**Hand-over after visit: fan for cabinet ventilation units**

The customer builds ventilation units for control cabinets. He wants a motorised backward-curved centrifugal fan without a housing. His unit supplies the bracket, inlet ring, guard and a 2 µF, 400 V run capacitor. Volume is 200,000 a year, and the price aim is 16 euro each, delivered.

**Air and power**
- 500 m³/h blowing freely; 250 Pa with the outlet blocked.
- 230 V, 50 Hz, at most 65 W input. It must also run on 60 Hz.

**Space**
- The fan goes in through a 210 mm round opening.
- Nothing may reach further than 80 mm in front of the bracket face.
- At most 1.5 kg, because the bracket is thin sheet.

**What it meets**
- Bracket: four M4 screws, evenly spaced on a 58 mm circle, reaching 4 to 6 mm past the bracket; a 27.5 mm centring hole; a fifth M4 on the same circle for an outside earth lead.
- The bracket's cable window starts 39 mm from the fan's axis.
- Inlet ring: 125 mm outside, its end 65 mm from the bracket face. It should stand just inside the fan's mouth with about 2 mm of gap all round.

**Duty and surroundings**
- Runs day and night for 30,000 hours without service, with the axis in any direction.
- −25 to +50 °C, damp air with condensation, IP44.
- A jammed wheel must not overheat the motor, and the fan must recover by itself.
- Packed units see knocks of 40 g.
- Fitters pull on the cable: 60 N must not reach the connections.
- Bare live metal stays at least 3 mm from earthed metal.

# The design

### What the numbers ask for

Blocked pressure sets the tip speed. Without a scroll, the wheel keeps roughly ½ρu², so 250 Pa needs over 20 m/s. The run capacitor points to a single-phase induction motor, whose speed follows the mains.

The other load cases are:
- driving torque: 25 W at 2,500 rpm is 0.095 N m; I allow 0.117 N m at 60 Hz
- a 40 g knock on a rotor of about 0.7 kg: 275 N
- 60 N on the cable
- a stalled main winding

### Fitting motor and wheel into 80 mm

| Choice | Taken | Alternative at the brief's limits | Why it loses |
|---|---|---|---|
| Poles | Two, 2,500 rpm, 24.9 m/s, ½ρu² = 371 Pa | Four, at most 1,500 rpm, 210 mm wheel | 16.5 m/s gives 163 Pa |
| Diameter | 190 mm | 210 mm | Power grows with the fifth power: 1.65 times, against 65 W |
| Rotor | Outside the stator, inside the wheel | Inside the stator, same 90 mm core | Gap radius falls from 34 to about 24 mm, so the stack doubles to 32 mm; the 65.5 mm motor grows past 80 mm |
| Wheel | Glass-filled nylon, 2 mm walls | 0.8 mm steel sheet | About 0.23 kg more, which uses up the 1.5 kg |
| Wheel seat | Steel collar in the nylon | Nylon pressed directly on | 0.2% swelling in damp is 0.18 mm on 92 mm, more than the press fit |

The motor sits in a recess of the wheel's rear plate. Air enters over the rotor's dome, cools it and leaves between plate and shroud.

### Seven blades that a mould can release

The outlet is 46.5 mm wide. Its ring area is π × 190 × 46.5 = 27,800 mm², so 500 m³/h leaves at 5 m/s before the blades' thickness is counted. Each blade is one circular arc, 28 degrees at the inlet and 30 at the outlet.

A closed wheel in one shot would trap the mould between curved blades, so the shroud is separate. The blades then stand straight along the pull with half a degree of draft. Tongues 1 mm high locate the shroud in grooves with 0.3 mm of play, and beads on them melt in ultrasonic welding.

The mouth is 129 mm inside, 2 mm clear of the 125 mm ring. Its lip at 68.5 mm overlaps the ring by 3.5 mm.

### Torque that never passes through the shaft

The die-cast bell holds the rotor's iron and carries the wheel on its 92 mm jacket. The torque goes from cage to jacket to wheel, and the shaft only locates the rotor.

The steel hub ring is 0.03 to 0.17 mm tight. At the loosest, the hoop stress is 0.03/92 × 210,000 = 68 MPa. That gives 1.2 MPa on the seat and, at a friction of 0.12, about 14 N m. Heat and cold hardly change the fit, because the jacket lies on the rotor's iron, which grows as the collar does. At the tightest, the sheet may yield slightly, which limits the grip but does not lose it.

### A two-pole motor that starts cleanly

Sixteen slots give four per pole and phase. This keeps the field's harmonics from holding the rotor at low speed. With 600 conductors a slot, the main phase has 2,400 turns. The flux per pole is about 207 V/(4.44 × 50 × 2,400 × 0.9) = 0.43 mWb, which puts 1.7 T in the 8 mm stator yoke.

The air gap is 0.3 mm. To hold it, the rotor's bore and the shaft's bore are cut in one chucking.

The price aim decides the cage. Cage, dome and wheel seat are one casting in A380, the alloy of the flange. A380 conducts about 0.4 times as well as pure rotor aluminium, so there are 54 bars of 3 mm, heavy end rings and a jacket that also carries current. Slip costs 25 W × 500/2,500 = 5 W in the rotor.

The thermal protector lies in the main winding's rear head, the winding that heats most in a stall.

### Bearings for any direction

Two shielded 608 bearings sit 35 mm apart in the flange's tube, with the rotor's centre of gravity between them. A spring between bell and front inner ring gives 7.5 N/mm × 4 mm = 30 N. That exceeds the rotor's weight of 7 N, so both bearings stay loaded whichever way the axis points. A circlip behind the rear bearing closes the loop.

### Keeping water and live metal apart

The bell's lip dips 2.5 mm behind the flange's brim without touching it. Condensate leaves through three holes in the dome and three slots in the brim. With the bracket below, though, the flange is a cup that can fill to 17 mm, above the terminals. It needs a drain through its floor, which isn't in the model yet. A winding cap stands between the dome's holes and the wire.

The terminals stand on the rear winding cover, 4.3 mm from the flange. The cable's grommet has a foot wider than its slot, shut in under that cover. Its elbow turns the cable 30 degrees towards the bracket's window, because a straight cable would touch the wheel.

### Pieces and processes at 200,000 a year

| Piece | Material | Process | What it asks of the shape |
|---|---|---|---|
| Stator flange | A380 | Die-cast, turned, tapped | Cored tube, draft, bosses for blind threads |
| Rotor bell | A380 | Die-cast round its stack, turned, painted | Core draws out through the stack's bore |
| Both stacks | M400-50A | Stamped 0.5 mm sheet, interlocked | Webs over 1.5 sheets |
| Bladed plate, shroud | PA6-GF30 | Injection moulded, plate round the hub ring | Axial pull, even walls |
| Hub ring | DX51D, galvanised | Blanked and drawn | Bend radius, bore sized by the punch |
| Slot insulation, winding cap and cover | PBT-GF30 V0 | Injection moulded, insulation onto the stack | Drafted slots; pegs for staking |
| Windings | Enamelled copper | Flyer wound, varnished | Slot openings that face outward |
| Phase tape, slot wedges | Insulating tape; polyester film | Wrapped; die cut | Flat film |
| Contact lugs | Brass C260, tinned | Progressive die | Webs over one thickness |
| Shaft | C45 | Ground, ends turned | One diameter |
| Preload spring | Spring steel | Coiled | – |
| Centre cap | Stainless 304 | Drawn | Generous radius |
| Grommet | EPDM | Moulded onto the cable | Cable lies in the parting face |

Bearings, circlip, protector, cable, ferrules and earth hardware are bought.

### Order of assembly

1. Mould the insulation on the stator stack. Wind the main phase, bed the protector and tape the heads. Wind the auxiliary phase, push in the wedges and varnish.
2. Weld on cap and cover, lay the lugs between their ribs, solder winding leads and three cable cores to them and stake the pegs.
3. Screw the earth tag to the flange, solder the earth core to it, thread the cable out and swing the grommet home.
4. Press the stator onto the tube, which shuts the grommet in. Press in the bearings from both ends.
5. Press the shaft into the bell. Weld the shroud to the blades and press the wheel on.
6. Add the spring, insert the rotor, and fit circlip and centre cap.
7. Balance the whole rotor with weights in the dome's pockets and on the blades, crimp the ferrules on the cable's cores, then test.

### Check against the brief

| Target | Verdict |
|---|---|
| 500 m³/h free | To be tested; estimated 485 to 565, so it may fall short |
| 250 Pa blocked | To be tested; estimated 320 |
| 65 W at 50 Hz; runs on 60 Hz | To be tested; rated 58 W at 50 Hz |
| Capacitor, 400 V | To be tested; estimated 373 V on high mains |
| 210 mm opening | Met, 190 mm |
| 80 mm depth | Met, 68.5 mm |
| 1.5 kg | Met, about 1.3 kg |
| Bracket, window and inlet ring | Met: five M4 threads 6.2 mm deep for screws of up to 6 mm, spigot 27 mm, cable crossing the bracket face from 39.8 mm out against 39 mm, 2 mm gap at the ring |
| 30,000 h | To be tested; grease estimated at 40,000 h |
| −25 to +50 °C, IP44 | To be tested, once the flange has its drain and the dome's holes a mesh |
| Jammed wheel | To be tested; protector opens at 130 °C, and its order must still name a self-resetting type |
| 40 g | To be tested; shaft sees about 99 MPa |
| 60 N on cable | To be tested; about 0.14 MPa on the rubber's bond |
| 3 mm live to earth | Met, 4.3 mm |
| 16 euro | Not costed; served by the one-piece bell, one casting alloy and a moulded wheel. Pieces, bought parts and labour are still to be priced |

Weak spots:
- The motor has little power to spare for this wheel, hence the doubt about flow. A taller stack or a better conducting cage has to be worked out before release.
- The dome's 4 mm drain holes let a test wire in as far as the winding cap. IP44 keeps out a 1 mm wire, so they need a mesh finer than that.
- Bearing seats are 0.007 to 0.028 mm tight when cold, and 70 K takes off 0.015 mm. The loosest pair can lose its grip when hot, so the seats must get a retaining compound or a tighter fit.
- The shroud's weld covers about two thirds of each blade's top. At 40 g the 0.05 kg shroud puts 20 N on about 180 mm² of bead, only 0.1 MPa.
- The painted rotor meets earth only through the bearings, so it relies on the unit's guard. The buyer has yet to confirm that this keeps fingers off the rotor.

design.py (build123d, millimetres) builds the pieces and their assembly, and ends with product, the parts list, where each made piece names the folder of its shop programs. Its other words: bodies: what moves as one, the first standing still; joins: how the copies of a body hold; joints: a tree, each at 0 in the pose drawn; flexible: thin and springy; cables: drawn only; order: each copy with the way it comes from, and how far; show: about six seconds of the product at work; stands: false if it is held, hung or bolted down; mounted: what a wall, door or bench holds; set: formed after fitting; part_of: the larger machine; in_place: wound, tied or threaded where it sits; yearly: how many are made in a year; spec: the ratings, loads, sizes and flows of such a product; turn: leaves its place by turning; tolerances: datums, sizes and fits that matter, by piece. Part 1 of 2:

FILE: design.py
"""Backward curved centrifugal fan, 190 mm, on a 230 V two-pole capacitor motor with external rotor.

Pieces are built about the motor's axis: z runs from the mounting face to the inlet,
and angles run clockwise from the cable slot, seen on the mounting face.
"""
import math

from build123d import *


# Wheel
WHEEL_R, WALL, RIM_W, RIM_H = 95, 2, 1.5, 3
PLATE_Z, SHROUD_Z, MOUTH_Z = 9, 55.5, 68.5  # the two sides of the outlet, and the inlet's lip
MOUTH_R, MOUTH_BEND = 64.5, 10
RECESS_R, FLOOR_R, FLOOR_Z, HUB_Z = 57, 53, 21.5, 32
SEAT_R, SEAT_TIGHT, LAND_RELIEF = 46, 0.1, 0.1
HUB_T, HUB_BEND, HUB_FLANGE_R, HUB_SKIN, FLOOR_T = 0.8, 1.5, 52, 1, 3.4  # the steel ring and the plastic round it
NOTCHES, NOTCH_D, HUB_TRIM = 14, 5, 0.1  # the trimming die leaves a tenth on the flange's edge
BLADES, BLADE_ROOT, BLADE_DRAFT, BLADE_BLEND = 7, 2.4, 0.5, 0.6
INLET_R, INLET_ANGLE, OUTLET_ANGLE = 54, 28, 30
NOSE_R, NOSE_Z = 63, 61  # top of the blade's raked leading edge
TONGUE_R, TONGUE_H, TONGUE_PLAY, MELT_ROOM = (72, 93), 1, 0.3, 0.1  # locates the shroud for welding
BEAD_W, BEAD_H = 0.7, 0.4  # on each tongue; drawn as moulded, into the shroud, though it melts flat in the weld
PAD_AT, PAD_D, PAD_DEEP = 70, 10, 0.2
PIP_AT, PIP_D, PIP_H = 51.5, 1.6, 1
STAMP_AT, STAMPS, STAMP_FIELD = 83, [(3, 11), (23, 9), (182, 9), (193, 9)], (80.5, 85.5, 6, 15)  # the mould's date inserts: angle, diameter

# Stator flange
FACE_R, FACE_T, CAST_WALL, CAST_DRAFT = 39.5, 2.5, 2, 3
SKIRT = [(40.7, 7), (44, 12)]  # its two knees: radius, height
SKIRT_R, BRIM_R, BRIM_Z = 44.2, 48, 15
SPIGOT_R, SPIGOT_H, RELIEF_R, MARK_DEEP = 13.5, 2.5, 15.5, 0.3
MOUNT_AT, MOUNT_D, MOUNT_ANGLES = 29, 4, (45, 135, 180, 225, 315)  # ISO metric M4; the one at 180 takes an outside earth
BOSS_D, BOSS_Z, MOUNT_CORE, MOUNT_TAPPED, MOUNT_DRILLED = 8, 9, 3.3, 6.2, 7.3  # blind, for screws that enter 4 to 6
CHANNEL_ANGLE, CHANNEL_FROM, CHANNEL_W, CHANNEL_DEEP = 67.5, 17, (8.6, 10), 0.6
FIELDS = [(17.5, 25, 94, 168), (31.5, 36.5, 15, 51), (31.5, 36.5, -42, -13), (33.5, 41, 140, 220)]  # radii and angles
DIMPLES = [(35.5, -85, 4), (29, -90, 4), (35, -51, 4), (29, 90, 4), (23, 180, 5.5)]  # radius, angle, diameter
WEEP_AT, WEEP_SIZE, WEEP_ANGLE = 45.8, (1.6, 3.6), 33
SLOT_AT, SLOT_W, SLOT_DEEP, SLOT_DRAFT = 27, 9, 8.6, 2
SADDLE_FROM, SADDLE_WALL, WELL_Z = 33, 1.7, 5.5  # the grommet's foot lies on the well, behind the saddle
EARTH_AT, EARTH_ANGLE, EARTH_Z, EARTH_BOSS_D = 30, -157.5, 7.4, 6.4
EARTH_D, EARTH_CORE, EARTH_TAPPED, EARTH_DRILLED, EARTH_SCREW_L = 3, 2.5, 5.1, 5.9, 5  # M3
TUBE_R, TUBE_TIGHT, TUBE_NOSE_R, TUBE_STEP_R, TUBE_ROOT_R = 13, 0.04, 12.8, 14.1, 14.6
TUBE_SEAT_Z, TUBE_END, SHOULDER_R, WAIST_R = 38, 46, 9.7, 9
CAP_R, CAP_T, CAP_H, CAP_BEND, CAP_TIGHT = 11.5, 0.4, 4.5, 1.2, 0.1

# Shaft and bearings: ISO 15 size 608 with C3 play, and a DIN 471 circlip
SHAFT_R, BEARING_R, BEARING_W, REAR_Z = 4, 11, 7, 4
BALLS_AT, BALL_R, LAND_R = 7.5, 2, (6.1, 8.9)
BEARING_TIGHT = 0.022  # the hot aluminium tube gives up 0.015 of it
JOURNAL_PLAY, NAVE_BORE, PILOT_L, SHAFT_Z, LEAD = 0.01, 7.97, 6, 1.6, 0.4
CLIP_T, GROOVE_R, GROOVE_W = 0.8, 3.8, 0.9
SPRING_WIRE, SPRING_D, SPRING_COILS, SPRING_FREE, SPRING_L = 1.1, 11, 2, 10.5, 6.5  # preloads both bearings with 30 N

# Stacks, insulation and windings
STACK_Z, STACK_H, STATOR_R, AIR_GAP, YOKE_R = 25, 16, 34, 0.3, 45
SLOTS, SLOT_R, TOOTH_W, OPENING_W = 16, (21, 32), 3, 3.6  # four slots a pole and phase keep the field's harmonics from braking the run-up
BARS, BAR_AT, BAR_D, SKEW_PITCHES = 54, 36.6, 3, 2
LINER, LINER_DRAFT, CHEEK_T, CHEEK_R, COLLAR_R = 0.9, 0.6, 1.2, 33, (14.7, 16.1)
HEAD_H, HEAD_R, HEAD_BLEND = (11.5, 13.5), (33, 30.3), 2  # rear and front; the enamelled wire fills two thirds of each head
CROSSING, CROSSING_H, TAPE_T = (42, 138), 3.8, 0.3  # the main coils fan out over the teeth between these angles
WEDGE_AT, WEDGE_W, WEDGE_T = 30.55, 5, 0.25
MAIN_SLOTS, AUXILIARY_SLOTS = (2, 3, 4, 5, 10, 11, 12, 13), (0, 1, 6, 7, 8, 9, 14, 15)

# Rotor bell and cage
LIP_R, LIP_Z, COLLAR_Z, RING_R, ROOM_TOP = (39.5, 41.2), 14.5, 19, (34.6, 34), 56  # labyrinth lip and end rings
BELL_R, BELL_Z, DOME = 42.5, 42, [(41.6, 50, 12), (30.5, 62.3, 5)]  # the dome's corners: radius, height, blend
CROWN_R, CROWN_Z, CROWN_H, EYE_R, EYE_H = 17.5, 64, 0.8, 8.5, 0.4
STUDS, STUD_AT, STUD_D, STUD_H, STUD_ANGLE = 6, 13.2, 5, 1.5, 40  # cast on, in one with dome and nave
DRAINS, DRAIN_AT, DRAIN_D, DRAIN_ANGLE = 3, 23.5, 4, 20
POCKETS, POCKET_AT, POCKET_R, POCKET_FLARE, POCKET_Z, POCKET_ANGLE = 11, 38, 2.7, 14, 48.5, -3
WEIGHT_D, WEIGHT_DEEP = 4.6, 4.5  # a hole in each pocket for a balancing weight
NAVE_R, RIB_T, RIB_TO, RIB_Z = 7.5, 1.6, 20, 55

# Covers, terminals and cable
COVER_R, COVER_Z, COVER_T, COVER_H, COVER_BRIM_R, SOCKET_Z = 35.3, 11, 1.2, 7, 38.5, 8.5
HOOD_R, HOOD_T, HOOD_PLAY, HOOD_SPIGOT = 30.8, 1.1, 0.2, 3  # the front winding cap
LUG_AT, LUG_ANGLES, PEG_D, PEG_HEAD = 26, (104, -100, 76), 2, (3.2, 0.8)  # between the flange's bosses
LUG_L, LUG_W, LUG_H, LUG_T, LUG_HOLE, LUG_EYE, EYE_Z = 8, 4.5, 4.2, 0.5, 2.1, 1.2, 2.7
FENCE_T, FENCE_H, FENCE_PLAY = 1, 2, 0.1  # a rib on each side of a lug
PASS_AT, PASS_D, PASS_ANGLES = 32.5, 2, (116, -112, 64)  # holes for the sleeved winding leads
PROTECTOR, PROTECTOR_AT, PROTECTOR_ANGLE = (15, 7, 3.8), 23.7, 90
TAG_T, TAG_EYE_AT, LOCK_T = 0.3, 10.5, 0.4
CABLE_D, CORE_D, LEAD_D, FERRULE_L = 6.5, 1.8, 0.8, 6
SLEEVE_D, SLEEVE_L, ELBOW_AT, ELBOW_ANGLE, ELBOW_BEND = 8.2, 10, 41, 30, 10
BAND_AT, BAND_D, BAND_W = 37.5, 8.6, 1
FOOT_W, FOOT_T, FOOT_PAD, PLUG_Z, SQUEEZE = 15, 3, 3.5, 3, 0.25
BUNDLE_D, BUNDLE_BEND, CABLE_OUT = 4.4, 3, 2

STACK_TOP = STACK_Z + STACK_H
STACK_MID = STACK_Z + STACK_H / 2
CHEEKS = STACK_Z - CHEEK_T, STACK_TOP + CHEEK_T
HEADS = CHEEKS[0] - HEAD_H[0], CHEEKS[1] + HEAD_H[1]
HOOD_Z = HEADS[1] + HOOD_PLAY
COIL_INSET = LINER + (CHEEKS[1] - CHEEKS[0]) * math.tan(math.radians(LINER_DRAFT))
FRONT_Z = TUBE_END - BEARING_W
WAIST_Z = (REAR_Z + TUBE_END) / 2
NAVE_Z, NAVE_TOP = TUBE_END + SPRING_L, CROWN_Z + EYE_H
GROOVE_Z = REAR_Z - CLIP_T, REAR_Z - CLIP_T + GROOVE_W
BORE_R, HUB_R = STATOR_R + AIR_GAP, SEAT_R - SEAT_TIGHT / 2
SKEW = SKEW_PITCHES * 360 / BARS
CABLE_Z = SLOT_DEEP / 2
STOP_AT = SADDLE_FROM + (SLOT_DEEP + SADDLE_WALL - FACE_T) * math.tan(math.radians(CAST_DRAFT))
# One circular arc gives the blade its inlet and outlet angles.
COS_IN, COS_OUT = math.cos(math.radians(INLET_ANGLE)), math.cos(math.radians(OUTLET_ANGLE))
CAMBER_R = (WHEEL_R**2 - INLET_R**2) / (2 * (WHEEL_R * COS_OUT - INLET_R * COS_IN))
CAMBER_CENTRE = Vector(WHEEL_R, 0) - Vector(CAMBER_R, 0).rotate(Axis.Z, -OUTLET_ANGLE)
UP = (Align.CENTER, Align.CENTER, Align.MIN)
OUTWARD = (Align.MIN, Align.CENTER)
FLIP = Rot(180, 0, 0)


def slope(height, angle):
    return height * math.tan(math.radians(angle))


def around(radius, angle, z=0):
    """A place about the axis, with its x pointing outward."""
    return Rot(0, 0, angle) * Pos(radius, 0, z)


def section(*corners):
    """A half section through the axis, from corners (r, z) or (r, z, blend radius)."""
    with BuildSketch(Plane.XZ) as sketch:
        Polygon(*[c[:2] for c in corners], align=None)
        for r, z, blend in (c for c in corners if len(c) == 3):
            fillet(sketch.vertices().sort_by_distance((r, z, 0))[0], blend)
    return sketch.sketch.face()


def band(r0, r1, z0, z1, *blend):
    """The half section of a plain ring."""
    return section((r0, z0, *blend), (r1, z0, *blend), (r1, z1, *blend), (r0, z1, *blend))


def sector(r0, r1, start, end, z0, z1):
    with BuildPart() as part:
        revolve(band(r0, r1, z0, z1).rotate(Axis.Z, start), revolution_arc=end - start)
    return part.part


def camber_point(radius, z):
    """Where the first blade's middle line crosses that radius."""
    reach = CAMBER_CENTRE.length
    turn = math.degrees(math.acos((radius**2 + reach**2 - CAMBER_R**2) / (2 * radius * reach)))
    return (CAMBER_CENTRE * (radius / reach)).rotate(Axis.Z, -turn) + Vector(0, 0, z)


def blade(outline, play=0):
    """The first blade: a drafted arc wall, trimmed to an outline about the axis and raked at its leading edge."""
    root = BLADE_ROOT / 2 + play
    top = root - slope(NOSE_Z - PLATE_Z, BLADE_DRAFT)
    foot, nose = camber_point(INLET_R, FLOOR_Z + WALL), camber_point(NOSE_R, NOSE_Z)
    across = camber_point((INLET_R + NOSE_R) / 2, 0) - CAMBER_CENTRE
    flank = [(root + 1, PLATE_Z - 0.2), (root, PLATE_Z + 0.1, BLADE_BLEND), (top, NOSE_Z)]
    wall = section(*[(CAMBER_R + half, *rest) for half, *rest in flank], *[(CAMBER_R - half, *rest) for half, *rest in flank[::-1]])
    with BuildPart() as part:
        revolve(Pos(CAMBER_CENTRE) * wall, Axis(CAMBER_CENTRE, (0, 0, -1)), 90)
        split(bisect_by=Plane(foot, z_dir=(nose - foot).cross(across)))
        revolve(outline.rotate(Axis.Z, 90), mode=Mode.INTERSECT)
    return part.part


def shroud_section():
    back, lean = SHROUD_Z + WALL, slope(MOUTH_Z - SHROUD_Z, 1.5)
    return section((WHEEL_R, SHROUD_Z), (WHEEL_R, SHROUD_Z + RIM_H, 0.5), (WHEEL_R - RIM_W, SHROUD_Z + RIM_H, 0.5),
                   (WHEEL_R - RIM_W - 0.5, back), (MOUTH_R + WALL + lean, back, MOUTH_BEND - WALL), (MOUTH_R + WALL, MOUTH_Z, 0.5),
                   (MOUTH_R, MOUTH_Z), (MOUTH_R + lean, SHROUD_Z, MOUTH_BEND))


def tongue_section(height, play=0):
    """A blade's top, where it stands that high in the flat of the shroud."""
    (inner, outer), foot, top = TONGUE_R, SHROUD_Z - 1, SHROUD_Z + height
    return section((inner - play - LEAD / 2, foot), (outer + play + LEAD / 2, foot), (outer + play, top), (inner - play, top))


def weld_bead():
    """A ridge along the whole of the first tongue."""
    foot = SHROUD_Z + TONGUE_H
    ridge = section((CAMBER_R - BEAD_W / 2, foot), (CAMBER_R + BEAD_W / 2, foot), (CAMBER_R, foot + BEAD_H))
    with BuildPart() as bead:
        revolve(Pos(CAMBER_CENTRE) * ridge, Axis(CAMBER_CENTRE, (0, 0, -1)), 90)
        revolve(band(TONGUE_R[0] + BEAD_W, TONGUE_R[1] - BEAD_W, SHROUD_Z, MOUTH_Z), mode=Mode.INTERSECT)
    return bead.part


def make_hub_ring(trim=0):
    """Moulded into the wheel, it keeps the press fit that warm, damp nylon would lose; its notches drive and centre the wheel"""
    back, rim = FLOOR_Z + HUB_SKIN, HUB_FLANGE_R + trim
    with BuildPart() as ring:
        revolve(section((HUB_R, HUB_Z), (HUB_R, back, HUB_BEND + HUB_T), (rim, back), (rim, back + HUB_T),
                        (HUB_R + HUB_T, back + HUB_T, HUB_BEND), (HUB_R + HUB_T, HUB_Z)))
        with BuildSketch(Plane.XY.offset(back)):
            with PolarLocations(HUB_FLANGE_R, NOTCHES):
                Circle(NOTCH_D / 2 - trim)
        extrude(amount=HUB_T, mode=Mode.SUBTRACT)
    return ring.part


def make_bladed_plate():
    back, step, bore = PLATE_Z - WALL, FLOOR_Z + FLOOR_T, HUB_R + HUB_T / 2
    passage = section((WHEEL_R, PLATE_Z), (WHEEL_R - slope(SHROUD_Z - PLATE_Z, BLADE_DRAFT), SHROUD_Z),
                      (MOUTH_R + slope(MOUTH_Z - SHROUD_Z, 1.5), SHROUD_Z, MOUTH_BEND), (MOUTH_R, MOUTH_Z),
                      (FLOOR_R - 1, MOUTH_Z), (FLOOR_R - 1, step - 1), (FLOOR_R + 1, FLOOR_Z), (RECESS_R + 1, PLATE_Z))
    vane = blade(passage), blade(tongue_section(TONGUE_H)), weld_bead()
    with BuildPart() as plate:
        revolve(section((WHEEL_R, PLATE_Z), (RECESS_R + WALL - 0.4, PLATE_Z, 1), (FLOOR_R + WALL - 0.7, step, 2.5),
                        (SEAT_R + WALL + 0.7, step, 1), (SEAT_R + WALL + 0.5, HUB_Z, 0.8), (bore, HUB_Z),
                        (bore, FLOOR_Z, 0.4), (FLOOR_R, FLOOR_Z, 0.6), (RECESS_R, back, 3),
                        (WHEEL_R - RIM_W - 0.5, back), (WHEEL_R - RIM_W, PLATE_Z - RIM_H, 0.5), (WHEEL_R, PLATE_Z - RIM_H, 0.5)))
        for feature in vane:
            add([feature.rotate(Axis.Z, k * 360 / BLADES) for k in range(BLADES)])
        add(make_hub_ring(HUB_TRIM), mode=Mode.SUBTRACT)
        with BuildSketch(Plane.XY.offset(back)):  # an ejector pad under each blade, and the date inserts
            with PolarLocations(0, BLADES), Locations(camber_point(PAD_AT, 0)):
                Circle(PAD_D / 2)
            for angle, d in STAMPS:
                with Locations(around(STAMP_AT, angle)):
                    Circle(d / 2)
        extrude(amount=PAD_DEEP, mode=Mode.SUBTRACT)
        add(sector(*STAMP_FIELD, back, back + PAD_DEEP), mode=Mode.SUBTRACT)
        with BuildSketch(Plane.XY.offset(FLOOR_Z)):
            with PolarLocations(PIP_AT, BLADES):
                Circle(PIP_D / 2)
        extrude(amount=-PIP_H)
    return plate.part


def make_shroud():
    groove = blade(tongue_section(TONGUE_H + MELT_ROOM, TONGUE_PLAY), TONGUE_PLAY)
    with BuildPart() as shroud:
        revolve(shroud_section())
        with PolarLocations(0, BLADES):
            add(groove, mode=Mode.SUBTRACT)
    return shroud.part


def cable_slot():
    with BuildPart() as slot:
        with BuildSketch(Plane.XY.offset(SLOT_DEEP)):
            SlotCenterPoint((BRIM_R, 0), (SLOT_AT, 0), SLOT_W - slope(SLOT_DEEP, SLOT_DRAFT))
        extrude(amount=-SLOT_DEEP, taper=-SLOT_DRAFT)
        fillet(slot.edges().group_by(Axis.Z)[-1], 2)
    return slot.part


def make_stator_flange():
    seat, bore, edge = TUBE_R + TUBE_TIGHT / 2, BEARING_R - BEARING_TIGHT / 2, BRIM_Z + CAST_WALL
    with BuildPart() as saddle:
        with BuildSketch(Plane.XY.offset(FACE_T)):
            with Locations((SADDLE_FROM, 0)):
                Rectangle(BRIM_R - SADDLE_FROM, SLOT_W + 2 * CAST_WALL, align=OUTWARD)
        extrude(amount=SLOT_DEEP + SADDLE_WALL - FACE_T, taper=CAST_DRAFT)
        fillet(saddle.edges().group_by(Axis.Z)[-1].filter_by(Axis.X), 3)
        with BuildSketch(Plane.XY.offset(FACE_T)):  # the well round the slot's inner end
            SlotCenterPoint((SADDLE_FROM, 0), (SLOT_AT, 0), FOOT_W)
        extrude(amount=WELL_Z - FACE_T, taper=CAST_DRAFT)
        revolve(section((0, 0), (FACE_R - 1, 0), *[(r - 1, z) for r, z in SKIRT], (0, edge)), mode=Mode.INTERSECT)
    with BuildPart() as flange:
        revolve(section(
            # spigot, mounting face, skirt and brim
            (CAP_R + LEAD, -SPIGOT_H), (SPIGOT_R - LEAD, -SPIGOT_H), (SPIGOT_R, LEAD - SPIGOT_H),
            (SPIGOT_R, 0), (SPIGOT_R + 0.6, 0), (SPIGOT_R + 0.7, MARK_DEEP), (RELIEF_R, MARK_DEEP), (RELIEF_R + 0.1, 0),
            (FACE_R, 0, 0.6), *[(r, z, 2) for r, z in SKIRT], (SKIRT_R, BRIM_Z, 0.8), (BRIM_R - 0.1, BRIM_Z, 0.5), (BRIM_R, edge),
            (SKIRT_R - CAST_WALL + 0.1, edge), *[(r - CAST_WALL, z + 0.6, 2) for r, z in SKIRT[::-1]], (FACE_R - CAST_WALL + 0.4, FACE_T, 1),
            # bearing tube with the stator's knurled seat
            (TUBE_ROOT_R, FACE_T, 1.5), (TUBE_STEP_R, STACK_Z), (seat, STACK_Z), (seat, TUBE_SEAT_Z), (TUBE_NOSE_R, TUBE_SEAT_Z + 1), (TUBE_NOSE_R, TUBE_END),
            # two seats for bearing 608, and the cap's
            (bore + LEAD, TUBE_END), (bore, TUBE_END - LEAD), (bore, FRONT_Z), (SHOULDER_R, FRONT_Z), (WAIST_R, WAIST_Z),
            (SHOULDER_R, REAR_Z + BEARING_W), (bore, REAR_Z + BEARING_W), (bore, REAR_Z - 0.5), (CAP_R, REAR_Z - 1.5), (CAP_R, LEAD - SPIGOT_H)))
        add(saddle)
        mounts = [around(MOUNT_AT, angle) for angle in MOUNT_ANGLES]
        for places, d, top in (mounts, BOSS_D, BOSS_Z), ([around(EARTH_AT, EARTH_ANGLE)], EARTH_BOSS_D, EARTH_Z):
            foot = d / 2 + slope(top - FACE_T, CAST_DRAFT)
            boss = revolve(section((0, FACE_T - 1), (foot + 1, FACE_T - 1), (foot + 1, FACE_T), (foot, FACE_T, 0.8), (d / 2, top), (0, top)), mode=Mode.PRIVATE)
            with Locations(*places):
                add(boss)
        add(cable_slot(), mode=Mode.SUBTRACT)
        with BuildSketch():  # two shallow channels
            near, far = (w / 2 for w in CHANNEL_W)
            with PolarLocations(0, 2, CHANNEL_ANGLE):
                Polygon((CHANNEL_FROM, -near), (FACE_R + 1, -far), (FACE_R + 1, far), (CHANNEL_FROM, near), align=None)
        extrude(amount=CHANNEL_DEEP, taper=10, mode=Mode.SUBTRACT)
        for field in FIELDS:
            add(sector(*field, 0, MARK_DEEP), mode=Mode.SUBTRACT)
        for radius, angle, d in DIMPLES:
            with Locations(around(radius, angle)):
                Cone(d / 2, d / 2 - MARK_DEEP, MARK_DEEP, align=UP, mode=Mode.SUBTRACT)
        with BuildSketch(Plane.XY.offset(edge)):  # weep slots in the brim
            with PolarLocations(WEEP_AT, DRAINS, WEEP_ANGLE):
                RectangleRounded(*WEEP_SIZE, 0.4)
        extrude(amount=-CAST_WALL - 1, taper=-CAST_DRAFT, mode=Mode.SUBTRACT)
        with Locations(*[place * FLIP for place in mounts]):
            CounterSinkHole(MOUNT_D / 2, MOUNT_D / 2 + 0.2, MOUNT_TAPPED, 90)
            Hole(MOUNT_CORE / 2, MOUNT_DRILLED)
        with Locations(around(EARTH_AT, EARTH_ANGLE, EARTH_Z)):
            Hole(EARTH_D / 2, EARTH_TAPPED)
            Hole(EARTH_CORE / 2, EARTH_DRILLED)
    return flange.part


def make_centre_cap():
    outside = CAP_R + CAP_TIGHT / 2
    with BuildPart() as cap:
        revolve(section((0, 0), (outside, 0, CAP_BEND + CAP_T), (outside, CAP_H), (outside - CAP_T, CAP_H), (outside - CAP_T, CAP_T, CAP_BEND), (0, CAP_T)))
    return cap.part


def slot_faces(lining, which=range(SLOTS), bottom=SLOT_R[0]):
    """The stator's slots between parallel teeth, less a lining."""
    with BuildSketch() as slots:
        Circle(SLOT_R[1] - lining)
        Circle(bottom + lining, mode=Mode.SUBTRACT)
        with PolarLocations(0, SLOTS):
            Rectangle(STATOR_R, TOOTH_W + 2 * lining, align=OUTWARD, mode=Mode.SUBTRACT)
        fillet(slots.vertices(), 2 - lining)
    faces = sorted(slots.faces(), key=lambda f: math.atan2(f.center().Y, f.center().X) % math.tau)
    return [faces[k] for k in which]


def slot_openings(lining):
    with BuildSketch() as openings:
        with PolarLocations(SLOT_R[1], SLOTS, 180 / SLOTS):
            Rectangle(3 * (STATOR_R - SLOT_R[1]), OPENING_W - 2 * lining)
    return openings.sketch


def make_stator_stack():
    with BuildPart() as stack:
        with BuildSketch(Plane.XY.offset(STACK_Z)):
            Circle(STATOR_R)
            Circle(TUBE_R, mode=Mode.SUBTRACT)
            add(slot_faces(0), mode=Mode.SUBTRACT)
            add(slot_openings(0), mode=Mode.SUBTRACT)
        extrude(amount=STACK_H)
    return stack.part


def slot_rooms():
    """What the insulation leaves free of the slots, with draft."""
    with BuildPart() as rooms:
        with BuildSketch(Plane.XY.offset(CHEEKS[1])):
            add(slot_faces(LINER))
            add(slot_openings(LINER))
        extrude(amount=CHEEKS[0] - CHEEKS[1], taper=LINER_DRAFT)
    return rooms.part


def make_slot_insulation():
    (inner, outer), (rear, front) = COLLAR_R, CHEEKS
    with BuildPart() as insulation:
        revolve(section((inner + 0.18, SOCKET_Z), (outer - 0.18, SOCKET_Z, 0.3), (outer, rear), (CHEEK_R, rear),
                        (CHEEK_R - 0.25, front), (outer, front), (outer - 0.18, HOOD_Z), (inner + 0.18, HOOD_Z), (inner, STACK_TOP), (inner, STACK_Z)))
        add(make_stator_stack(), mode=Mode.SUBTRACT)
        add(slot_rooms(), mode=Mode.SUBTRACT)
    return insulation.part


def coil_sides(which):
    """The room for wire in these slots, under the wedges."""
    with BuildSketch() as sides:
        add(slot_faces(COIL_INSET, which))
        RegularPolygon(WEDGE_AT, SLOTS, major_radius=False, mode=Mode.INTERSECT)
    return sides.sketch


def main_head(skin=0):
    """One end of the main coils, standing on its cheek; drawn as a closed ring"""
    spread = math.degrees(skin / SLOT_R[0])
    with BuildPart() as head:
        revolve(band(COLLAR_R[1], SLOT_R[0] + LINER - TAPE_T + skin, 0, HEAD_H[0]))
        with PolarLocations(0, 2):
            add(sector(SLOT_R[0], WEDGE_AT, CROSSING[0] - spread, CROSSING[1] + spread, 0, CROSSING_H + skin))
    return head.part


ON_CHEEKS = Pos(0, 0, CHEEKS[0]) * FLIP, Pos(0, 0, CHEEKS[1])
PROTECTOR_PLACE = around(PROTECTOR_AT, PROTECTOR_ANGLE, CHEEKS[0] - PROTECTOR[2] / 2)


def make_main_winding():
    """Two pairs of coils whose heads turn inward round the collars; the protector is bedded between them, where they part."""
    head = main_head()
    with BuildPart() as winding:
        with BuildSketch(Plane.XY.offset(CHEEKS[0])):
            add(coil_sides(MAIN_SLOTS))
        extrude(amount=CHEEKS[1] - CHEEKS[0])
        add([place * head for place in ON_CHEEKS])
        with Locations(PROTECTOR_PLACE):
            Box(STATOR_R, *PROTECTOR[1:], mode=Mode.SUBTRACT)
    return winding.part


def make_phase_tape():
    """Wrapped over a main head before the auxiliary coils are wound."""
    with BuildPart() as tape:
        add(main_head(TAPE_T))
        add(main_head(), mode=Mode.SUBTRACT)
    return tape.part


def make_auxiliary_winding():
    """Two pairs of coils a quarter turn on, which cross over the main ones; the heads are drawn as closed rings"""
    with BuildPart() as winding:
        with BuildSketch(Plane.XY.offset(HEADS[0] + 3)):
            add(coil_sides(AUXILIARY_SLOTS))
        extrude(amount=HEADS[1] - HEADS[0] - 6)
        for cheek, head, outside, way in zip(CHEEKS, HEADS, HEAD_R, (-1, 1)):
            revolve(band(SLOT_R[0] + LINER, outside, cheek + way * (CROSSING_H + TAPE_T), head, HEAD_BLEND))
    return winding.part


def make_slot_wedge():
    with BuildPart() as wedge:
        Box(CHEEKS[1] - CHEEKS[0], WEDGE_W, WEDGE_T, align=UP)
    return wedge.part


def make_winding_cover(staked=True):
    """Its floor parts the rear heads from the terminals, which stand on its open back."""
    (bore, socket), floor, rim = COLLAR_R, COVER_Z + COVER_T, COVER_Z + COVER_H
    head_d, head_h = PEG_HEAD
    with BuildPart() as seat:
        with BuildSketch():
            with GridLocations(0, LUG_W + 2 * FENCE_PLAY + FENCE_T, 1, 2):
                Rectangle(LUG_L, FENCE_T)
        extrude(amount=FENCE_H, taper=1)
        Cylinder(PEG_D / 2, LUG_T, align=UP)
        with Locations((0, 0, LUG_T)):
            if staked:
                Cylinder(head_d / 2, head_h, align=UP)
            else:
                Cylinder(PEG_D / 2, head_h * (head_d / PEG_D) ** 2, align=UP)
    with BuildPart() as cover:
        revolve(section((bore + 0.2, SOCKET_Z), (bore + 0.2, SOCKET_Z - COVER_T), (socket + COVER_T - 0.1, SOCKET_Z - COVER_T, 0.8),
                        (socket + COVER_T, COVER_Z, 0.4), (COVER_BRIM_R, COVER_Z), (COVER_BRIM_R, floor), (COVER_R, floor, 0.4),
                        (COVER_R - 0.1, rim), (COVER_R - COVER_T + 0.1, rim), (COVER_R - COVER_T, floor, 0.4), (socket, floor, 0.8), (socket - 0.1, SOCKET_Z)))
        add([around(LUG_AT, angle, COVER_Z) * FLIP * seat.part for angle in LUG_ANGLES])
        with Locations(*[around(PASS_AT, angle) for angle in PASS_ANGLES]):
            Hole(PASS_D / 2)
    return cover.part


def make_winding_cap():
    """Shuts the front heads off from the rotor and its drain holes."""
    spigot, top = COLLAR_R[0] + 0.1, HOOD_Z + HOOD_T
    tip, rim = HOOD_Z - HOOD_SPIGOT, CHEEKS[1] + HOOD_PLAY
    with BuildPart() as cap:
        revolve(section((spigot - HOOD_T, tip), (spigot - 0.1, tip, 0.4), (spigot, HOOD_Z), (HOOD_R, HOOD_Z, HEAD_BLEND), (HOOD_R + 0.2, rim),
                        (HOOD_R + HOOD_T + 0.2, rim), (HOOD_R + HOOD_T, top, HEAD_BLEND + HOOD_T), (spigot - HOOD_T - 0.1, top)))
    return cap.part


def make_contact_lug():
    outer, inner = LUG_L / 2, LUG_L / 2 - LUG_T
    with BuildPart() as lug:
        extrude(section((-outer, LUG_H), (-outer, 0, 2 * LUG_T), (outer, 0, 2 * LUG_T), (outer, LUG_H),
                        (inner, LUG_H), (inner, LUG_T, LUG_T), (-inner, LUG_T, LUG_T), (-inner, LUG_H)), LUG_W / 2, both=True)
        Hole(LUG_HOLE / 2)
        with Locations(Location((0, 0, EYE_Z), (0, 90, 0))):  # one eye for the cable's core, one for the winding's end
            Hole(LUG_EYE / 2)
    return lug.part


def past_elbow(length):
    return ELBOW_AT + length * math.cos(math.radians(ELBOW_ANGLE)), CABLE_Z - length * math.sin(math.radians(ELBOW_ANGLE))


def cable_run(d, start, length):
    """A round run along the slot and through the elbow, which turns it away from the wheel."""
    with BuildPart() as run:
        with BuildLine(Plane.XZ):
            FilletPolyline((start, CABLE_Z), past_elbow(0), past_elbow(length), radius=ELBOW_BEND)
        with BuildSketch(Plane.YZ.offset(start)), Locations((0, CABLE_Z)):
            Circle(d / 2)
        sweep()
    return run.part


def make_cable_end():
    """What lies in the grommet: the sheath, and the four cores that turn into the motor, drawn as one bundle"""
    stripped, top = SLOT_AT + BUNDLE_BEND, WELL_Z + FOOT_T
    with BuildPart() as end:
        with BuildLine(Plane.XZ):
            FilletPolyline((SLOT_AT, top), (SLOT_AT, CABLE_Z), (stripped + 1, CABLE_Z), radius=BUNDLE_BEND)
        with BuildSketch(Plane.XY.offset(top)), Locations((SLOT_AT, 0)):
            Circle(BUNDLE_D / 2)
        sweep()
        add(cable_run(CABLE_D, stripped, SLEEVE_L + CABLE_OUT))
    return end.part


def make_grommet():
    """Vulcanised onto the sheath. Its foot is shut in between well, saddle and winding cover, and takes pull, push and twist."""
    with BuildPart() as grommet:
        for z, width in (PLUG_Z, SLOT_W + 2 * SQUEEZE), (WELL_Z - SQUEEZE, FOOT_W):  # plug and foot
            with BuildSketch(Plane.XY.offset(z)):
                SlotCenterPoint((FACE_R, 0), (SLOT_AT, 0), width)
            extrude(amount=COVER_Z + SQUEEZE - z)
        split(bisect_by=Plane.YZ.offset(STOP_AT), keep=Keep.BOTTOM)
        nose = SLOT_AT - FOOT_W / 2
        with Locations(((nose + STOP_AT) / 2, 0, WELL_Z + FOOT_T)):  # the cores leave sideways between two pads
            Box(STOP_AT - nose - 2 * FOOT_PAD, FOOT_W, COVER_Z, align=UP, mode=Mode.SUBTRACT)
        with Locations(Location((SLOT_AT, 0, CABLE_Z), (0, -90, 0))):
            Sphere(SLEEVE_D / 2, 0, align=UP)
        add(cable_run(SLEEVE_D, SLOT_AT, SLEEVE_L))
        with Locations(Location((BAND_AT, 0, CABLE_Z), (0, 90, 0))):
            Cylinder(BAND_D / 2, BAND_W)
        add(make_cable_end(), mode=Mode.SUBTRACT)
    return grommet.part


def make_rotor_stack():
    """The skewed bars are drawn as the tangents of their helices"""
    lean = Vector(0, BAR_AT * math.radians(SKEW), STACK_H)
    with BuildPart() as bar:
        with BuildSketch(Plane.XY.offset(STACK_MID)), Locations((BAR_AT, 0)):
            Circle(BAR_D / 2)
        extrude(amount=2 * lean.length, dir=lean.normalized())
    with BuildPart() as stack:
        revolve(band(BORE_R, YOKE_R, STACK_Z, STACK_TOP))
        with PolarLocations(0, BARS):
            add(Pos(-lean) * bar.part, mode=Mode.SUBTRACT)
    return stack.part


def balance_pocket():
    """A drafted pocket that flares outward, with the hole for a weight in its floor."""
    with BuildPart() as pocket:
        with BuildSketch(Plane.XY.offset(POCKET_Z)) as plan:
            apex = POCKET_AT - POCKET_R / math.sin(math.radians(POCKET_FLARE))
            half = slope(SEAT_R - apex, POCKET_FLARE)
            Polygon((apex, 0), (SEAT_R, -half), (SEAT_R, half), align=None)
            fillet(plan.vertices().sort_by(Axis.X)[0], POCKET_R)
        extrude(amount=CROWN_Z - POCKET_Z)
        draft(pocket.faces().filter_by(Plane.XY, reverse=True), Plane.XY.offset(POCKET_Z), -CAST_DRAFT)
        with Locations((POCKET_AT, 0, POCKET_Z - WEIGHT_DEEP)):
            Cone(WEIGHT_D / 2 - slope(WEIGHT_DEEP, 5), WEIGHT_D / 2, WEIGHT_DEEP, align=UP)
    return pocket.part


def bell_room():
    """The dome's inside, with nave and ribs; its core draws out through the stack's bore"""
    (r, z, blend), ceiling = DOME[1], CROWN_Z - FACE_T
    with BuildPart() as rib:
        with BuildSketch(Plane.XY.offset(ceiling)):
            Rectangle(RIB_TO, RIB_T + 0.6, align=OUTWARD)
        extrude(amount=RIB_Z - ceiling, taper=CAST_DRAFT)
        revolve(section((0, RIB_Z), (NAVE_R, RIB_Z), (RIB_TO - 1, ceiling), (0, ceiling)), mode=Mode.INTERSECT)
    with BuildPart() as room:
        revolve(section((0, STACK_TOP), (BORE_R, STACK_TOP), (BORE_R, BELL_Z - 0.3), (RING_R[1], BELL_Z),
                        (RING_R[1] - slope(ROOM_TOP - BELL_Z, CAST_DRAFT), ROOM_TOP, 3), (r - 0.9, z - CAST_WALL, blend - CAST_WALL),
                        (NAVE_R + 0.5, ceiling, 1.5), (NAVE_R, NAVE_Z), (0, NAVE_Z)))
        with PolarLocations(0, STUDS, STUD_ANGLE):
            add(rib, mode=Mode.SUBTRACT)
    return room.part


def make_rotor_bell():
    """Dome and squirrel cage, cast in one shot through and round the stack. The jacket is the wheel's seat,
    and returns two thirds of the bars' current, which spares the end rings."""
    land, pocket = SEAT_R - LAND_RELIEF, balance_pocket()
    with BuildPart() as bell:
        revolve(section(
            # rear end ring, lip and collar
            (0, STACK_TOP), (RING_R[0], STACK_TOP), (RING_R[0], STACK_Z), (RING_R[0] + 0.3, COLLAR_Z + 1.5, 0.8), (LIP_R[0] - 0.3, COLLAR_Z + 1.5, 0.8),
            (LIP_R[0], LIP_Z), (LIP_R[1], LIP_Z), (LIP_R[1] + 0.2, COLLAR_Z, 0.8), (BRIM_R, COLLAR_Z), (BRIM_R - 0.1, FLOOR_Z),
            # jacket
            (SEAT_R, FLOOR_Z, 0.4), (SEAT_R, HUB_Z), (land, HUB_Z + 1), (land, BELL_Z - LEAD), (land - LEAD, BELL_Z),
            # dome
            (BELL_R, BELL_Z), *DOME, (CROWN_R + 0.4, CROWN_Z - CROWN_H), (CROWN_R, CROWN_Z), (EYE_R + 0.2, CROWN_Z), (EYE_R, NAVE_TOP), (0, NAVE_TOP)))
        add(bell_room(), mode=Mode.SUBTRACT)
        with PolarLocations(0, POCKETS, POCKET_ANGLE):
            add(pocket, mode=Mode.SUBTRACT)
        stud = revolve(section((0, CROWN_Z), (STUD_D / 2, CROWN_Z), (STUD_D / 2 - 0.2, CROWN_Z + STUD_H, 0.7),
                               (1, CROWN_Z + STUD_H), (0.5, CROWN_Z + STUD_H - 0.5), (0, CROWN_Z + STUD_H - 0.5)), mode=Mode.PRIVATE)
        with PolarLocations(STUD_AT, STUDS, STUD_ANGLE):
            add(stud)
        with PolarLocations(DRAIN_AT, DRAINS, DRAIN_ANGLE):
            Hole(DRAIN_D / 2, NAVE_TOP)
        with Locations(Pos(0, 0, NAVE_Z) * FLIP):
            CounterSinkHole(NAVE_BORE / 2, NAVE_BORE / 2 + LEAD, counter_sink_angle=90)
        add(make_rotor_stack(), mode=Mode.SUBTRACT)
    return bell.part


def make_shaft():
    """Its plain pilot squares it in the nave before the knurl bites, and stops on the press's anvil, flush with the faced eye."""
    journal = SHAFT_R - JOURNAL_PLAY / 2
    with BuildPart() as shaft:
        revolve(band(0, journal, SHAFT_Z, NAVE_TOP))
        chamfer(shaft.edges().filter_by(GeomType.CIRCLE), LEAD)
        revolve(band(GROOVE_R, SHAFT_R, *GROOVE_Z), mode=Mode.SUBTRACT)  # DIN 471 groove
    return shaft.part


def make_preload_spring():
    return make_ring(SPRING_D - 2 * SPRING_WIRE, SPRING_D, SPRING_L)


def make_ring(bore, outside, height):
    with BuildPart() as ring:
        revolve(band(bore / 2, outside / 2, 0, height))
    return ring.part


def make_bearing_outer():
    with BuildPart() as ring:
        revolve(band(LAND_R[1], BEARING_R, 0, BEARING_W))
        fillet(ring.edges().filter_by(GeomType.CIRCLE).group_by(SortBy.RADIUS)[-1], 0.3)
        revolve(band(LAND_R[0] + 0.2, LAND_R[1], 0.3, BEARING_W - 0.3))  # shields and balls as one ring
        with Locations((0, 0, BEARING_W / 2)):
            Torus(BALLS_AT, BALL_R)
    return ring.part


def make_bearing_inner():
    with BuildPart() as ring:
        revolve(band(SHAFT_R, LAND_R[0], 0, BEARING_W))
        with Locations((0, 0, BEARING_W / 2)):
            Torus(BALLS_AT, BALL_R + 0.02, mode=Mode.SUBTRACT)
    return ring.part


def make_circlip():
    with BuildPart() as clip:
        with BuildSketch():
            with Locations((0, 0.3)):
                Circle(GROOVE_R + 1.2)
            with Locations((0, -5)):
                Rectangle(6.6, 5)
                Rectangle(1.8, 5, mode=Mode.SUBTRACT)
            Circle(GROOVE_R + 3.2, mode=Mode.INTERSECT)
            Circle(GROOVE_R, mode=Mode.SUBTRACT)
            with Locations((-2.1, -5.4), (2.1, -5.4)):
                Circle(0.6, mode=Mode.SUBTRACT)
        extrude(amount=CLIP_T)
    return clip.part


def make_earth_tag():
    with BuildPart() as tag:
        with BuildSketch():
            Circle(2.75)
            SlotCenterPoint((TAG_EYE_AT / 2, 0), (TAG_EYE_AT, 0), 3)
            Circle(1.6, mode=Mode.SUBTRACT)
            with Locations((TAG_EYE_AT, 0)):
                Circle(0.7, mode=Mode.SUBTRACT)
        extrude(amount=TAG_T)
    return tag.part


def make_earth_screw():
    with BuildPart() as screw:
        revolve(section((0, -EARTH_SCREW_L), (EARTH_D / 2, -EARTH_SCREW_L, 0.4), (EARTH_D / 2, 0), (2.8, 0), (2.8, 2.4, 1.3), (0, 2.4)))
        with Locations((0, 0, 2.4)), PolarLocations(0, 2, angular_range=180):
            Box(3, 0.7, 3, mode=Mode.SUBTRACT)
    return screw.part


def make_protector():
    with BuildPart() as protector:
        Box(*PROTECTOR)
        fillet(protector.edges().filter_by(Axis.X), 0.5)
    return protector.part


def make_ferrule():
    """Drawn solid, with the strands that it is crimped on"""
    with BuildPart() as ferrule:
        Cylinder(CORE_D / 2, FERRULE_L, align=UP)
    return ferrule.part


# The axis lies level, with the mounting face toward -y.
MOTOR = Location((0, 0, WHEEL_R), (-90, 0, 0))
INLET, REAR = [0, 1, 0], [0, -1, 0]
EARTH = MOTOR * around(EARTH_AT, EARTH_ANGLE, EARTH_Z)


def at(radius, angle, z):
    return (MOTOR * around(radius, angle, z)).position


def cable(d, colour, *places):
    """A lead through places (radius, angle, z)."""
    points = [at(*place) for place in places]
    ways = [(b - a).normalized() for a, b in zip(points, points[1:])]
    ways = [(a + b).normalized() for a, b in zip(ways[:1] + ways, ways + ways[-1:])]
    return {"d": d, "finish": f"{colour} plastic", "through": [["stator", list(p), list(w)] for p, w in zip(points, ways)]}

EXIT = [(r, 0, z) for r, z in map(past_elbow, (SLEEVE_L / 2, SLEEVE_L, SLEEVE_L + CABLE_OUT))]
SHEATH = [*EXIT, (55.5, -4, -3), (58, -14, -2), (58, -29, 1), (53, -47, 2.5), (45, -70, 2), *[(43.2, -a, 1.5) for a in range(100, 281, 30)],
          (44.6, 48, 5.5), (47.5, 18, 9), (47.8, 0, 9.5), (47.5, -14, 8), (46.5, -32, 1), (50.5, -49, -4.8), (57, -66, -5)]
BLUE, BLACK, BROWN, GREEN = "#2446a8", "black", "#6b3a22", "#a9bd3c"
TAILS = {BLUE: [(57.5, -65, -6.3), (57, -86, -6.5), (52, -103, -5), (48.5, -114, -4.5), (46.5, -123, -4)],
         BLACK: [(58.3, -65, -4.8), (59, -86, -5.5), (52, -109, -7), (48.3, -128, -7.5), (47.6, -137, -7.5)],
         BROWN: [(57, -66, -3.6), (55, -86, -3.5), (48.5, -106, -3.2), (43.3, -126, -3), (43.3, -138, -3)],
         GREEN: [(55.7, -66, -5.3), (54.5, -79, -5.8), (46, -103, -5), (42, -127, -6.3), (40.8, -141, -7)]}
FERRULES = [Plane(at(*tail[-1]), z_dir=at(*tail[-1]) - at(*tail[-2])).location for tail in TAILS.values()]
# Blue is the fused line and feeds the protector; black is neutral; the appliance's 2 uF lies between black and brown.
# Green-yellow earths the flange. The painted rotor meets earth only through the bearings, and runs behind the appliance's guard.
# The cores lie in loose bows between flange and cover; the earth core is the longest.
COMMON, MAIN, AUXILIARY = LUG_ANGLES
WIRE_Z, OUTER_EYE, INNER_EYE = COVER_Z - EYE_Z, LUG_AT + LUG_L / 2, LUG_AT - LUG_L / 2
CORE_Z, CROSSING_Z, PROTECTOR_END = WELL_Z + FOOT_T + CORE_D / 2, CHEEKS[0] - CROSSING_H / 2, PROTECTOR_AT + PROTECTOR[0] / 2
ENTRIES = [[(r, 2 * side, CORE_Z - CORE_D), (r, 5 * side, CORE_Z), (r + 1, 17 * side, CORE_Z)]
           for r in (SLOT_AT + CORE_D / 2, SLOT_AT - CORE_D / 2) for side in (1, -1)]
# From each lug's inner eye through the cover, and up past the auxiliary head
RISERS = [[(INNER_EYE, lug, WIRE_Z), (INNER_EYE + 1, hole, WIRE_Z), (PASS_AT - 1, hole, WIRE_Z + 1), (PASS_AT, hole, HEADS[0]),
           *[(HEAD_R[0] + LEAD_D / 2, hole, z) for z in (HEADS[0] + HEAD_BLEND, COVER_Z + COVER_H)]] for lug, hole in zip(LUG_ANGLES, PASS_ANGLES)]
WIRING = [
    cable(CORE_D, BLUE, *ENTRIES[0], (34, 30, 7), *[(35.5, a, 5) for a in (45, 70, 92)], (34.5, COMMON, 7), (OUTER_EYE, COMMON, WIRE_Z)),
    cable(CORE_D, BLACK, *ENTRIES[1], (34, -30, 7), *[(35.5, -a, 5) for a in (45, 70, 90)], (34.5, MAIN, 7), (OUTER_EYE, MAIN, WIRE_Z)),
    cable(CORE_D, BROWN, *ENTRIES[2], (24, 28, 6), (19, 40, 4.5), (19, 56, 4.5), (27, 61, 4.5), (33, 65, 6.5),
          (34.5, AUXILIARY - 2, WIRE_Z), (OUTER_EYE, AUXILIARY, WIRE_Z)),
    cable(CORE_D, GREEN, *ENTRIES[3], (24, -29, 6), (21, -48, 4.5), (29, -72, 4.5), *[(18.5, -a, 4.5) for a in (95, 120)], (19.5, -143, WIRE_Z),
          (EARTH_AT - TAG_EYE_AT, EARTH_ANGLE, EARTH_Z + TAG_T)),
    cable(LEAD_D, "white", *RISERS[0], (32, PROTECTOR_ANGLE + 14, CROSSING_Z), (PROTECTOR_END, PROTECTOR_ANGLE + 3, CROSSING_Z)),
    cable(LEAD_D, "white", (PROTECTOR_END, PROTECTOR_ANGLE - 3, CROSSING_Z), (31.5, PROTECTOR_ANGLE - 10, CROSSING_Z), (WEDGE_AT, PROTECTOR_ANGLE - 20, CROSSING_Z)),
    cable(LEAD_D, "white", (PROTECTOR_END, PROTECTOR_ANGLE - 3, CROSSING_Z), (32, PROTECTOR_ANGLE - 10, CROSSING_Z - 1),
          (HEAD_R[0] - HEAD_BLEND, PROTECTOR_ANGLE - 18, CHEEKS[0] - CROSSING_H - TAPE_T)),
    cable(LEAD_D, "red", *RISERS[1], (WEDGE_AT, PASS_ANGLES[1], CROSSING_Z)),
    cable(LEAD_D, "red", *RISERS[2][:-2], (HEAD_R[0], PASS_ANGLES[2], HEADS[0] + HEAD_BLEND)),
]

if __name__ == "__main__":
    lug, ferrule, tape, wedge = make_contact_lug(), make_ferrule(), make_phase_tape(), make_slot_wedge()
    outer_ring, inner_ring = make_bearing_outer(), make_bearing_inner()
    assembly = Compound(children=[
        MOTOR * make_stator_flange(),  # Stator flange-1
        MOTOR * Pos(0, 0, -SPIGOT_H) * make_centre_cap(),  # Centre cap-1
        MOTOR * make_grommet(),  # Cable grommet-1
        MOTOR * make_cable_end(),  # Mains cable-1
        MOTOR * make_stator_stack(),  # Stator stack-1
        MOTOR * make_slot_insulation(),  # Slot insulation-1
        MOTOR * make_main_winding(),  # Main winding-1
        MOTOR * make_auxiliary_winding(),  # Auxiliary winding-1
        MOTOR * PROTECTOR_PLACE * make_protector(),  # Thermal protector-1
        *[MOTOR * place * tape for place in ON_CHEEKS],  # Phase tape
        *[MOTOR * around(WEDGE_AT, (k + 0.5) * 360 / SLOTS, STACK_MID) * Rot(0, 90, 0) * wedge for k in range(SLOTS)],  # Slot wedge
        MOTOR * make_winding_cap(),  # Winding cap-1
        MOTOR * make_winding_cover(),  # Winding cover-1
        *[MOTOR * around(LUG_AT, angle, COVER_Z) * FLIP * lug for angle in LUG_ANGLES],  # Contact lug
        EARTH * Rot(0, 0, 180) * make_earth_tag(),  # Earth tag-1
        EARTH * Pos(0, 0, TAG_T) * make_ring(3.2, 6, LOCK_T),  # Toothed washer-1
        EARTH * Pos(0, 0, TAG_T + LOCK_T) * make_earth_screw(),  # Earth screw-1
        *[place * ferrule for place in FERRULES],  # Ferrule
        *[MOTOR * Pos(0, 0, z) * outer_ring for z in (REAR_Z, FRONT_Z)],  # Bearing outer ring
        *[MOTOR * Pos(0, 0, z) * inner_ring for z in (REAR_Z, FRONT_Z)],  # Bearing inner ring
        MOTOR * Pos(0, 0, TUBE_END) * make_preload_spring(),  # Preload spring-1
        MOTOR * Pos(0, 0, REAR_Z - CLIP_T) * make_circlip(),  # Circlip-1
        MOTOR * make_shaft(),  # Shaft-1
        MOTOR * make_rotor_stack(),  # Rotor stack-1
        MOTOR * make_rotor_bell(),  # Rotor bell-1
        MOTOR * make_hub_ring(),  # Hub ring-1
        MOTOR * make_bladed_plate(),  # Bladed plate-1
        MOTOR * make_shroud(),  # Shroud-1
    ])

SLOT_WEDGES = [f"Slot wedge-{k + 1}" for k in range(SLOTS)]
product = {
    "name": "Backward curved centrifugal fan, 190 mm, with external rotor motor",
    "yearly": 200000,
    "pieces": {
        "Stator flange": {"folder": "stator_flange", "material": "aluminium A380", "finish": "aluminium"},
        "Centre cap": {"folder": "centre_cap", "material": "stainless steel 304", "finish": "stainless steel"},
        "Cable grommet": {"folder": "cable_grommet", "material": "rubber EPDM", "finish": "black rubber"},
        "Stator stack": {"folder": "stator_stack", "material": "electrical steel M400-50A", "finish": "steel"},
        "Slot insulation": {"folder": "slot_insulation", "material": "PBT-GF30 V0", "finish": "white plastic"},
        "Main winding": {"folder": "main_winding", "material": "copper winding", "finish": "copper"},
        "Auxiliary winding": {"folder": "auxiliary_winding", "material": "copper winding", "finish": "copper"},
        "Phase tape": {"folder": "phase_tape", "material": "insulation winding", "finish": "white plastic"},
        "Slot wedge": {"folder": "slot_wedge", "material": "polyester film", "finish": "white plastic"},
        "Winding cap": {"folder": "winding_cap", "material": "PBT-GF30 V0", "finish": "black plastic"},
        "Winding cover": {"folder": "winding_cover", "material": "PBT-GF30 V0", "finish": "black plastic", "set": True},
        "Contact lug": {"folder": "contact_lug", "material": "brass C260", "finish": "tinned"},
        "Shaft": {"folder": "shaft", "material": "steel C45", "finish": "bright steel"},
        "Preload spring": {"folder": "preload_spring", "material": "spring steel", "finish": "bright steel"},
        "Rotor stack": {"folder": "rotor_stack", "material": "electrical steel M400-50A", "finish": "steel"},
        "Rotor bell": {"folder": "rotor_bell", "material": "aluminium A380", "finish": "black paint"},
        "Hub ring": {"folder": "hub_ring", "material": "galvanised steel DX51D", "finish": "zinc steel"},
        "Bladed plate": {"folder": "bladed_plate", "material": "PA6-GF30", "finish": "black plastic"},
        "Shroud": {"folder": "shroud", "material": "PA6-GF30", "finish": "black plastic"},
        "Bearing outer ring": {"bought": "BEARING 608"},
        "Bearing inner ring": {"bought": "BEARING 608"},
        "Circlip": {"bought": "shaft circlip DIN 471 8 x 0.8, groove 7.6 x 0.9", "material": "spring steel", "finish": "blackened spring steel", "grams": 0.24, "flexible": True},
        "Thermal protector": {"bought": "sleeved bimetal thermal protector 250 V 2 A, opens at 130 C", "material": "steel", "finish": "white plastic", "grams": 1.5},
        "Earth tag": {"bought": "solder tag M3, straight", "material": "brass, tinned", "finish": "tinned", "grams": 0.1},
        "Toothed washer": {"bought": "toothed lock washer DIN 6798 A 3.2", "material": "spring steel", "finish": "zinc steel", "grams": 0.05},
        "Earth screw": {"bought": "ISO7045 M3x5"},
        "Mains cable": {"bought": "rubber-sheathed cable 4 x 0.5 mm2, 6.5 across, 300/500 V, 110 C", "material": "rubber EPDM", "finish": "black plastic", "grams": 1.5},
        "Ferrule": {"bought": "crimp ferrule for 0.5 mm2 cable core", "material": "brass", "finish": "brass", "grams": 0.1},
    },
    "bodies": {
        "stator": ["Stator flange-1"],
        "rotor": ["Shaft-1", "Rotor bell-1", "Rotor stack-1", "Hub ring-1", "Bladed plate-1", "Shroud-1", "Circlip-1", "Preload spring-1",
                  "Bearing inner ring-1", "Bearing inner ring-2"],
    },
    "joins": [
        # The seats of stator and shaft are knurled; they are drawn smooth, at their size before knurling
        ["Stator stack-1", "Stator flange-1", "press"],
        ["Shaft-1", "Rotor bell-1", "press"],
        ["Hub ring-1", "Rotor bell-1", "press"],
        ["Bladed plate-1", "Hub ring-1", "overmould"],
        ["Slot insulation-1", "Stator stack-1", "overmould"],
        ["Main winding-1", "Slot insulation-1", "glue"],
        ["Auxiliary winding-1", "Slot insulation-1", "glue"],
        *[[copy, "Main winding-1", "glue"] for copy in ("Thermal protector-1", "Phase tape-1", "Phase tape-2")],
        *[[copy, "Main winding-1" if k in MAIN_SLOTS else "Auxiliary winding-1", "glue"] for k, copy in enumerate(SLOT_WEDGES)],
        ["Winding cover-1", "Slot insulation-1", "weld"],
        ["Winding cap-1", "Slot insulation-1", "weld"],
        *[["Winding cover-1", f"Contact lug-{k}", "stake"] for k in (1, 2, 3)],
        ["Cable grommet-1", "Mains cable-1", "overmould"],
        *[[f"Bearing outer ring-{k}", "Stator flange-1", "press"] for k in (1, 2)],
        ["Centre cap-1", "Stator flange-1", "press"],
        ["Rotor bell-1", "Rotor stack-1", "overmould"],  # die-cast round it
        ["Shroud-1", "Bladed plate-1", "weld"],
        ["Circlip-1", "Shaft-1", "snap"],
    ],
    "joints": [{"name": "run", "type": "hinge", "on": "stator", "moves": "rotor", "at": list(at(0, 0, WAIST_Z)), "axis": REAR}],
    "cables": [cable(CABLE_D, BLACK, *SHEATH), *[cable(CORE_D, colour, *tail) for colour, tail in TAILS.items()], *WIRING],
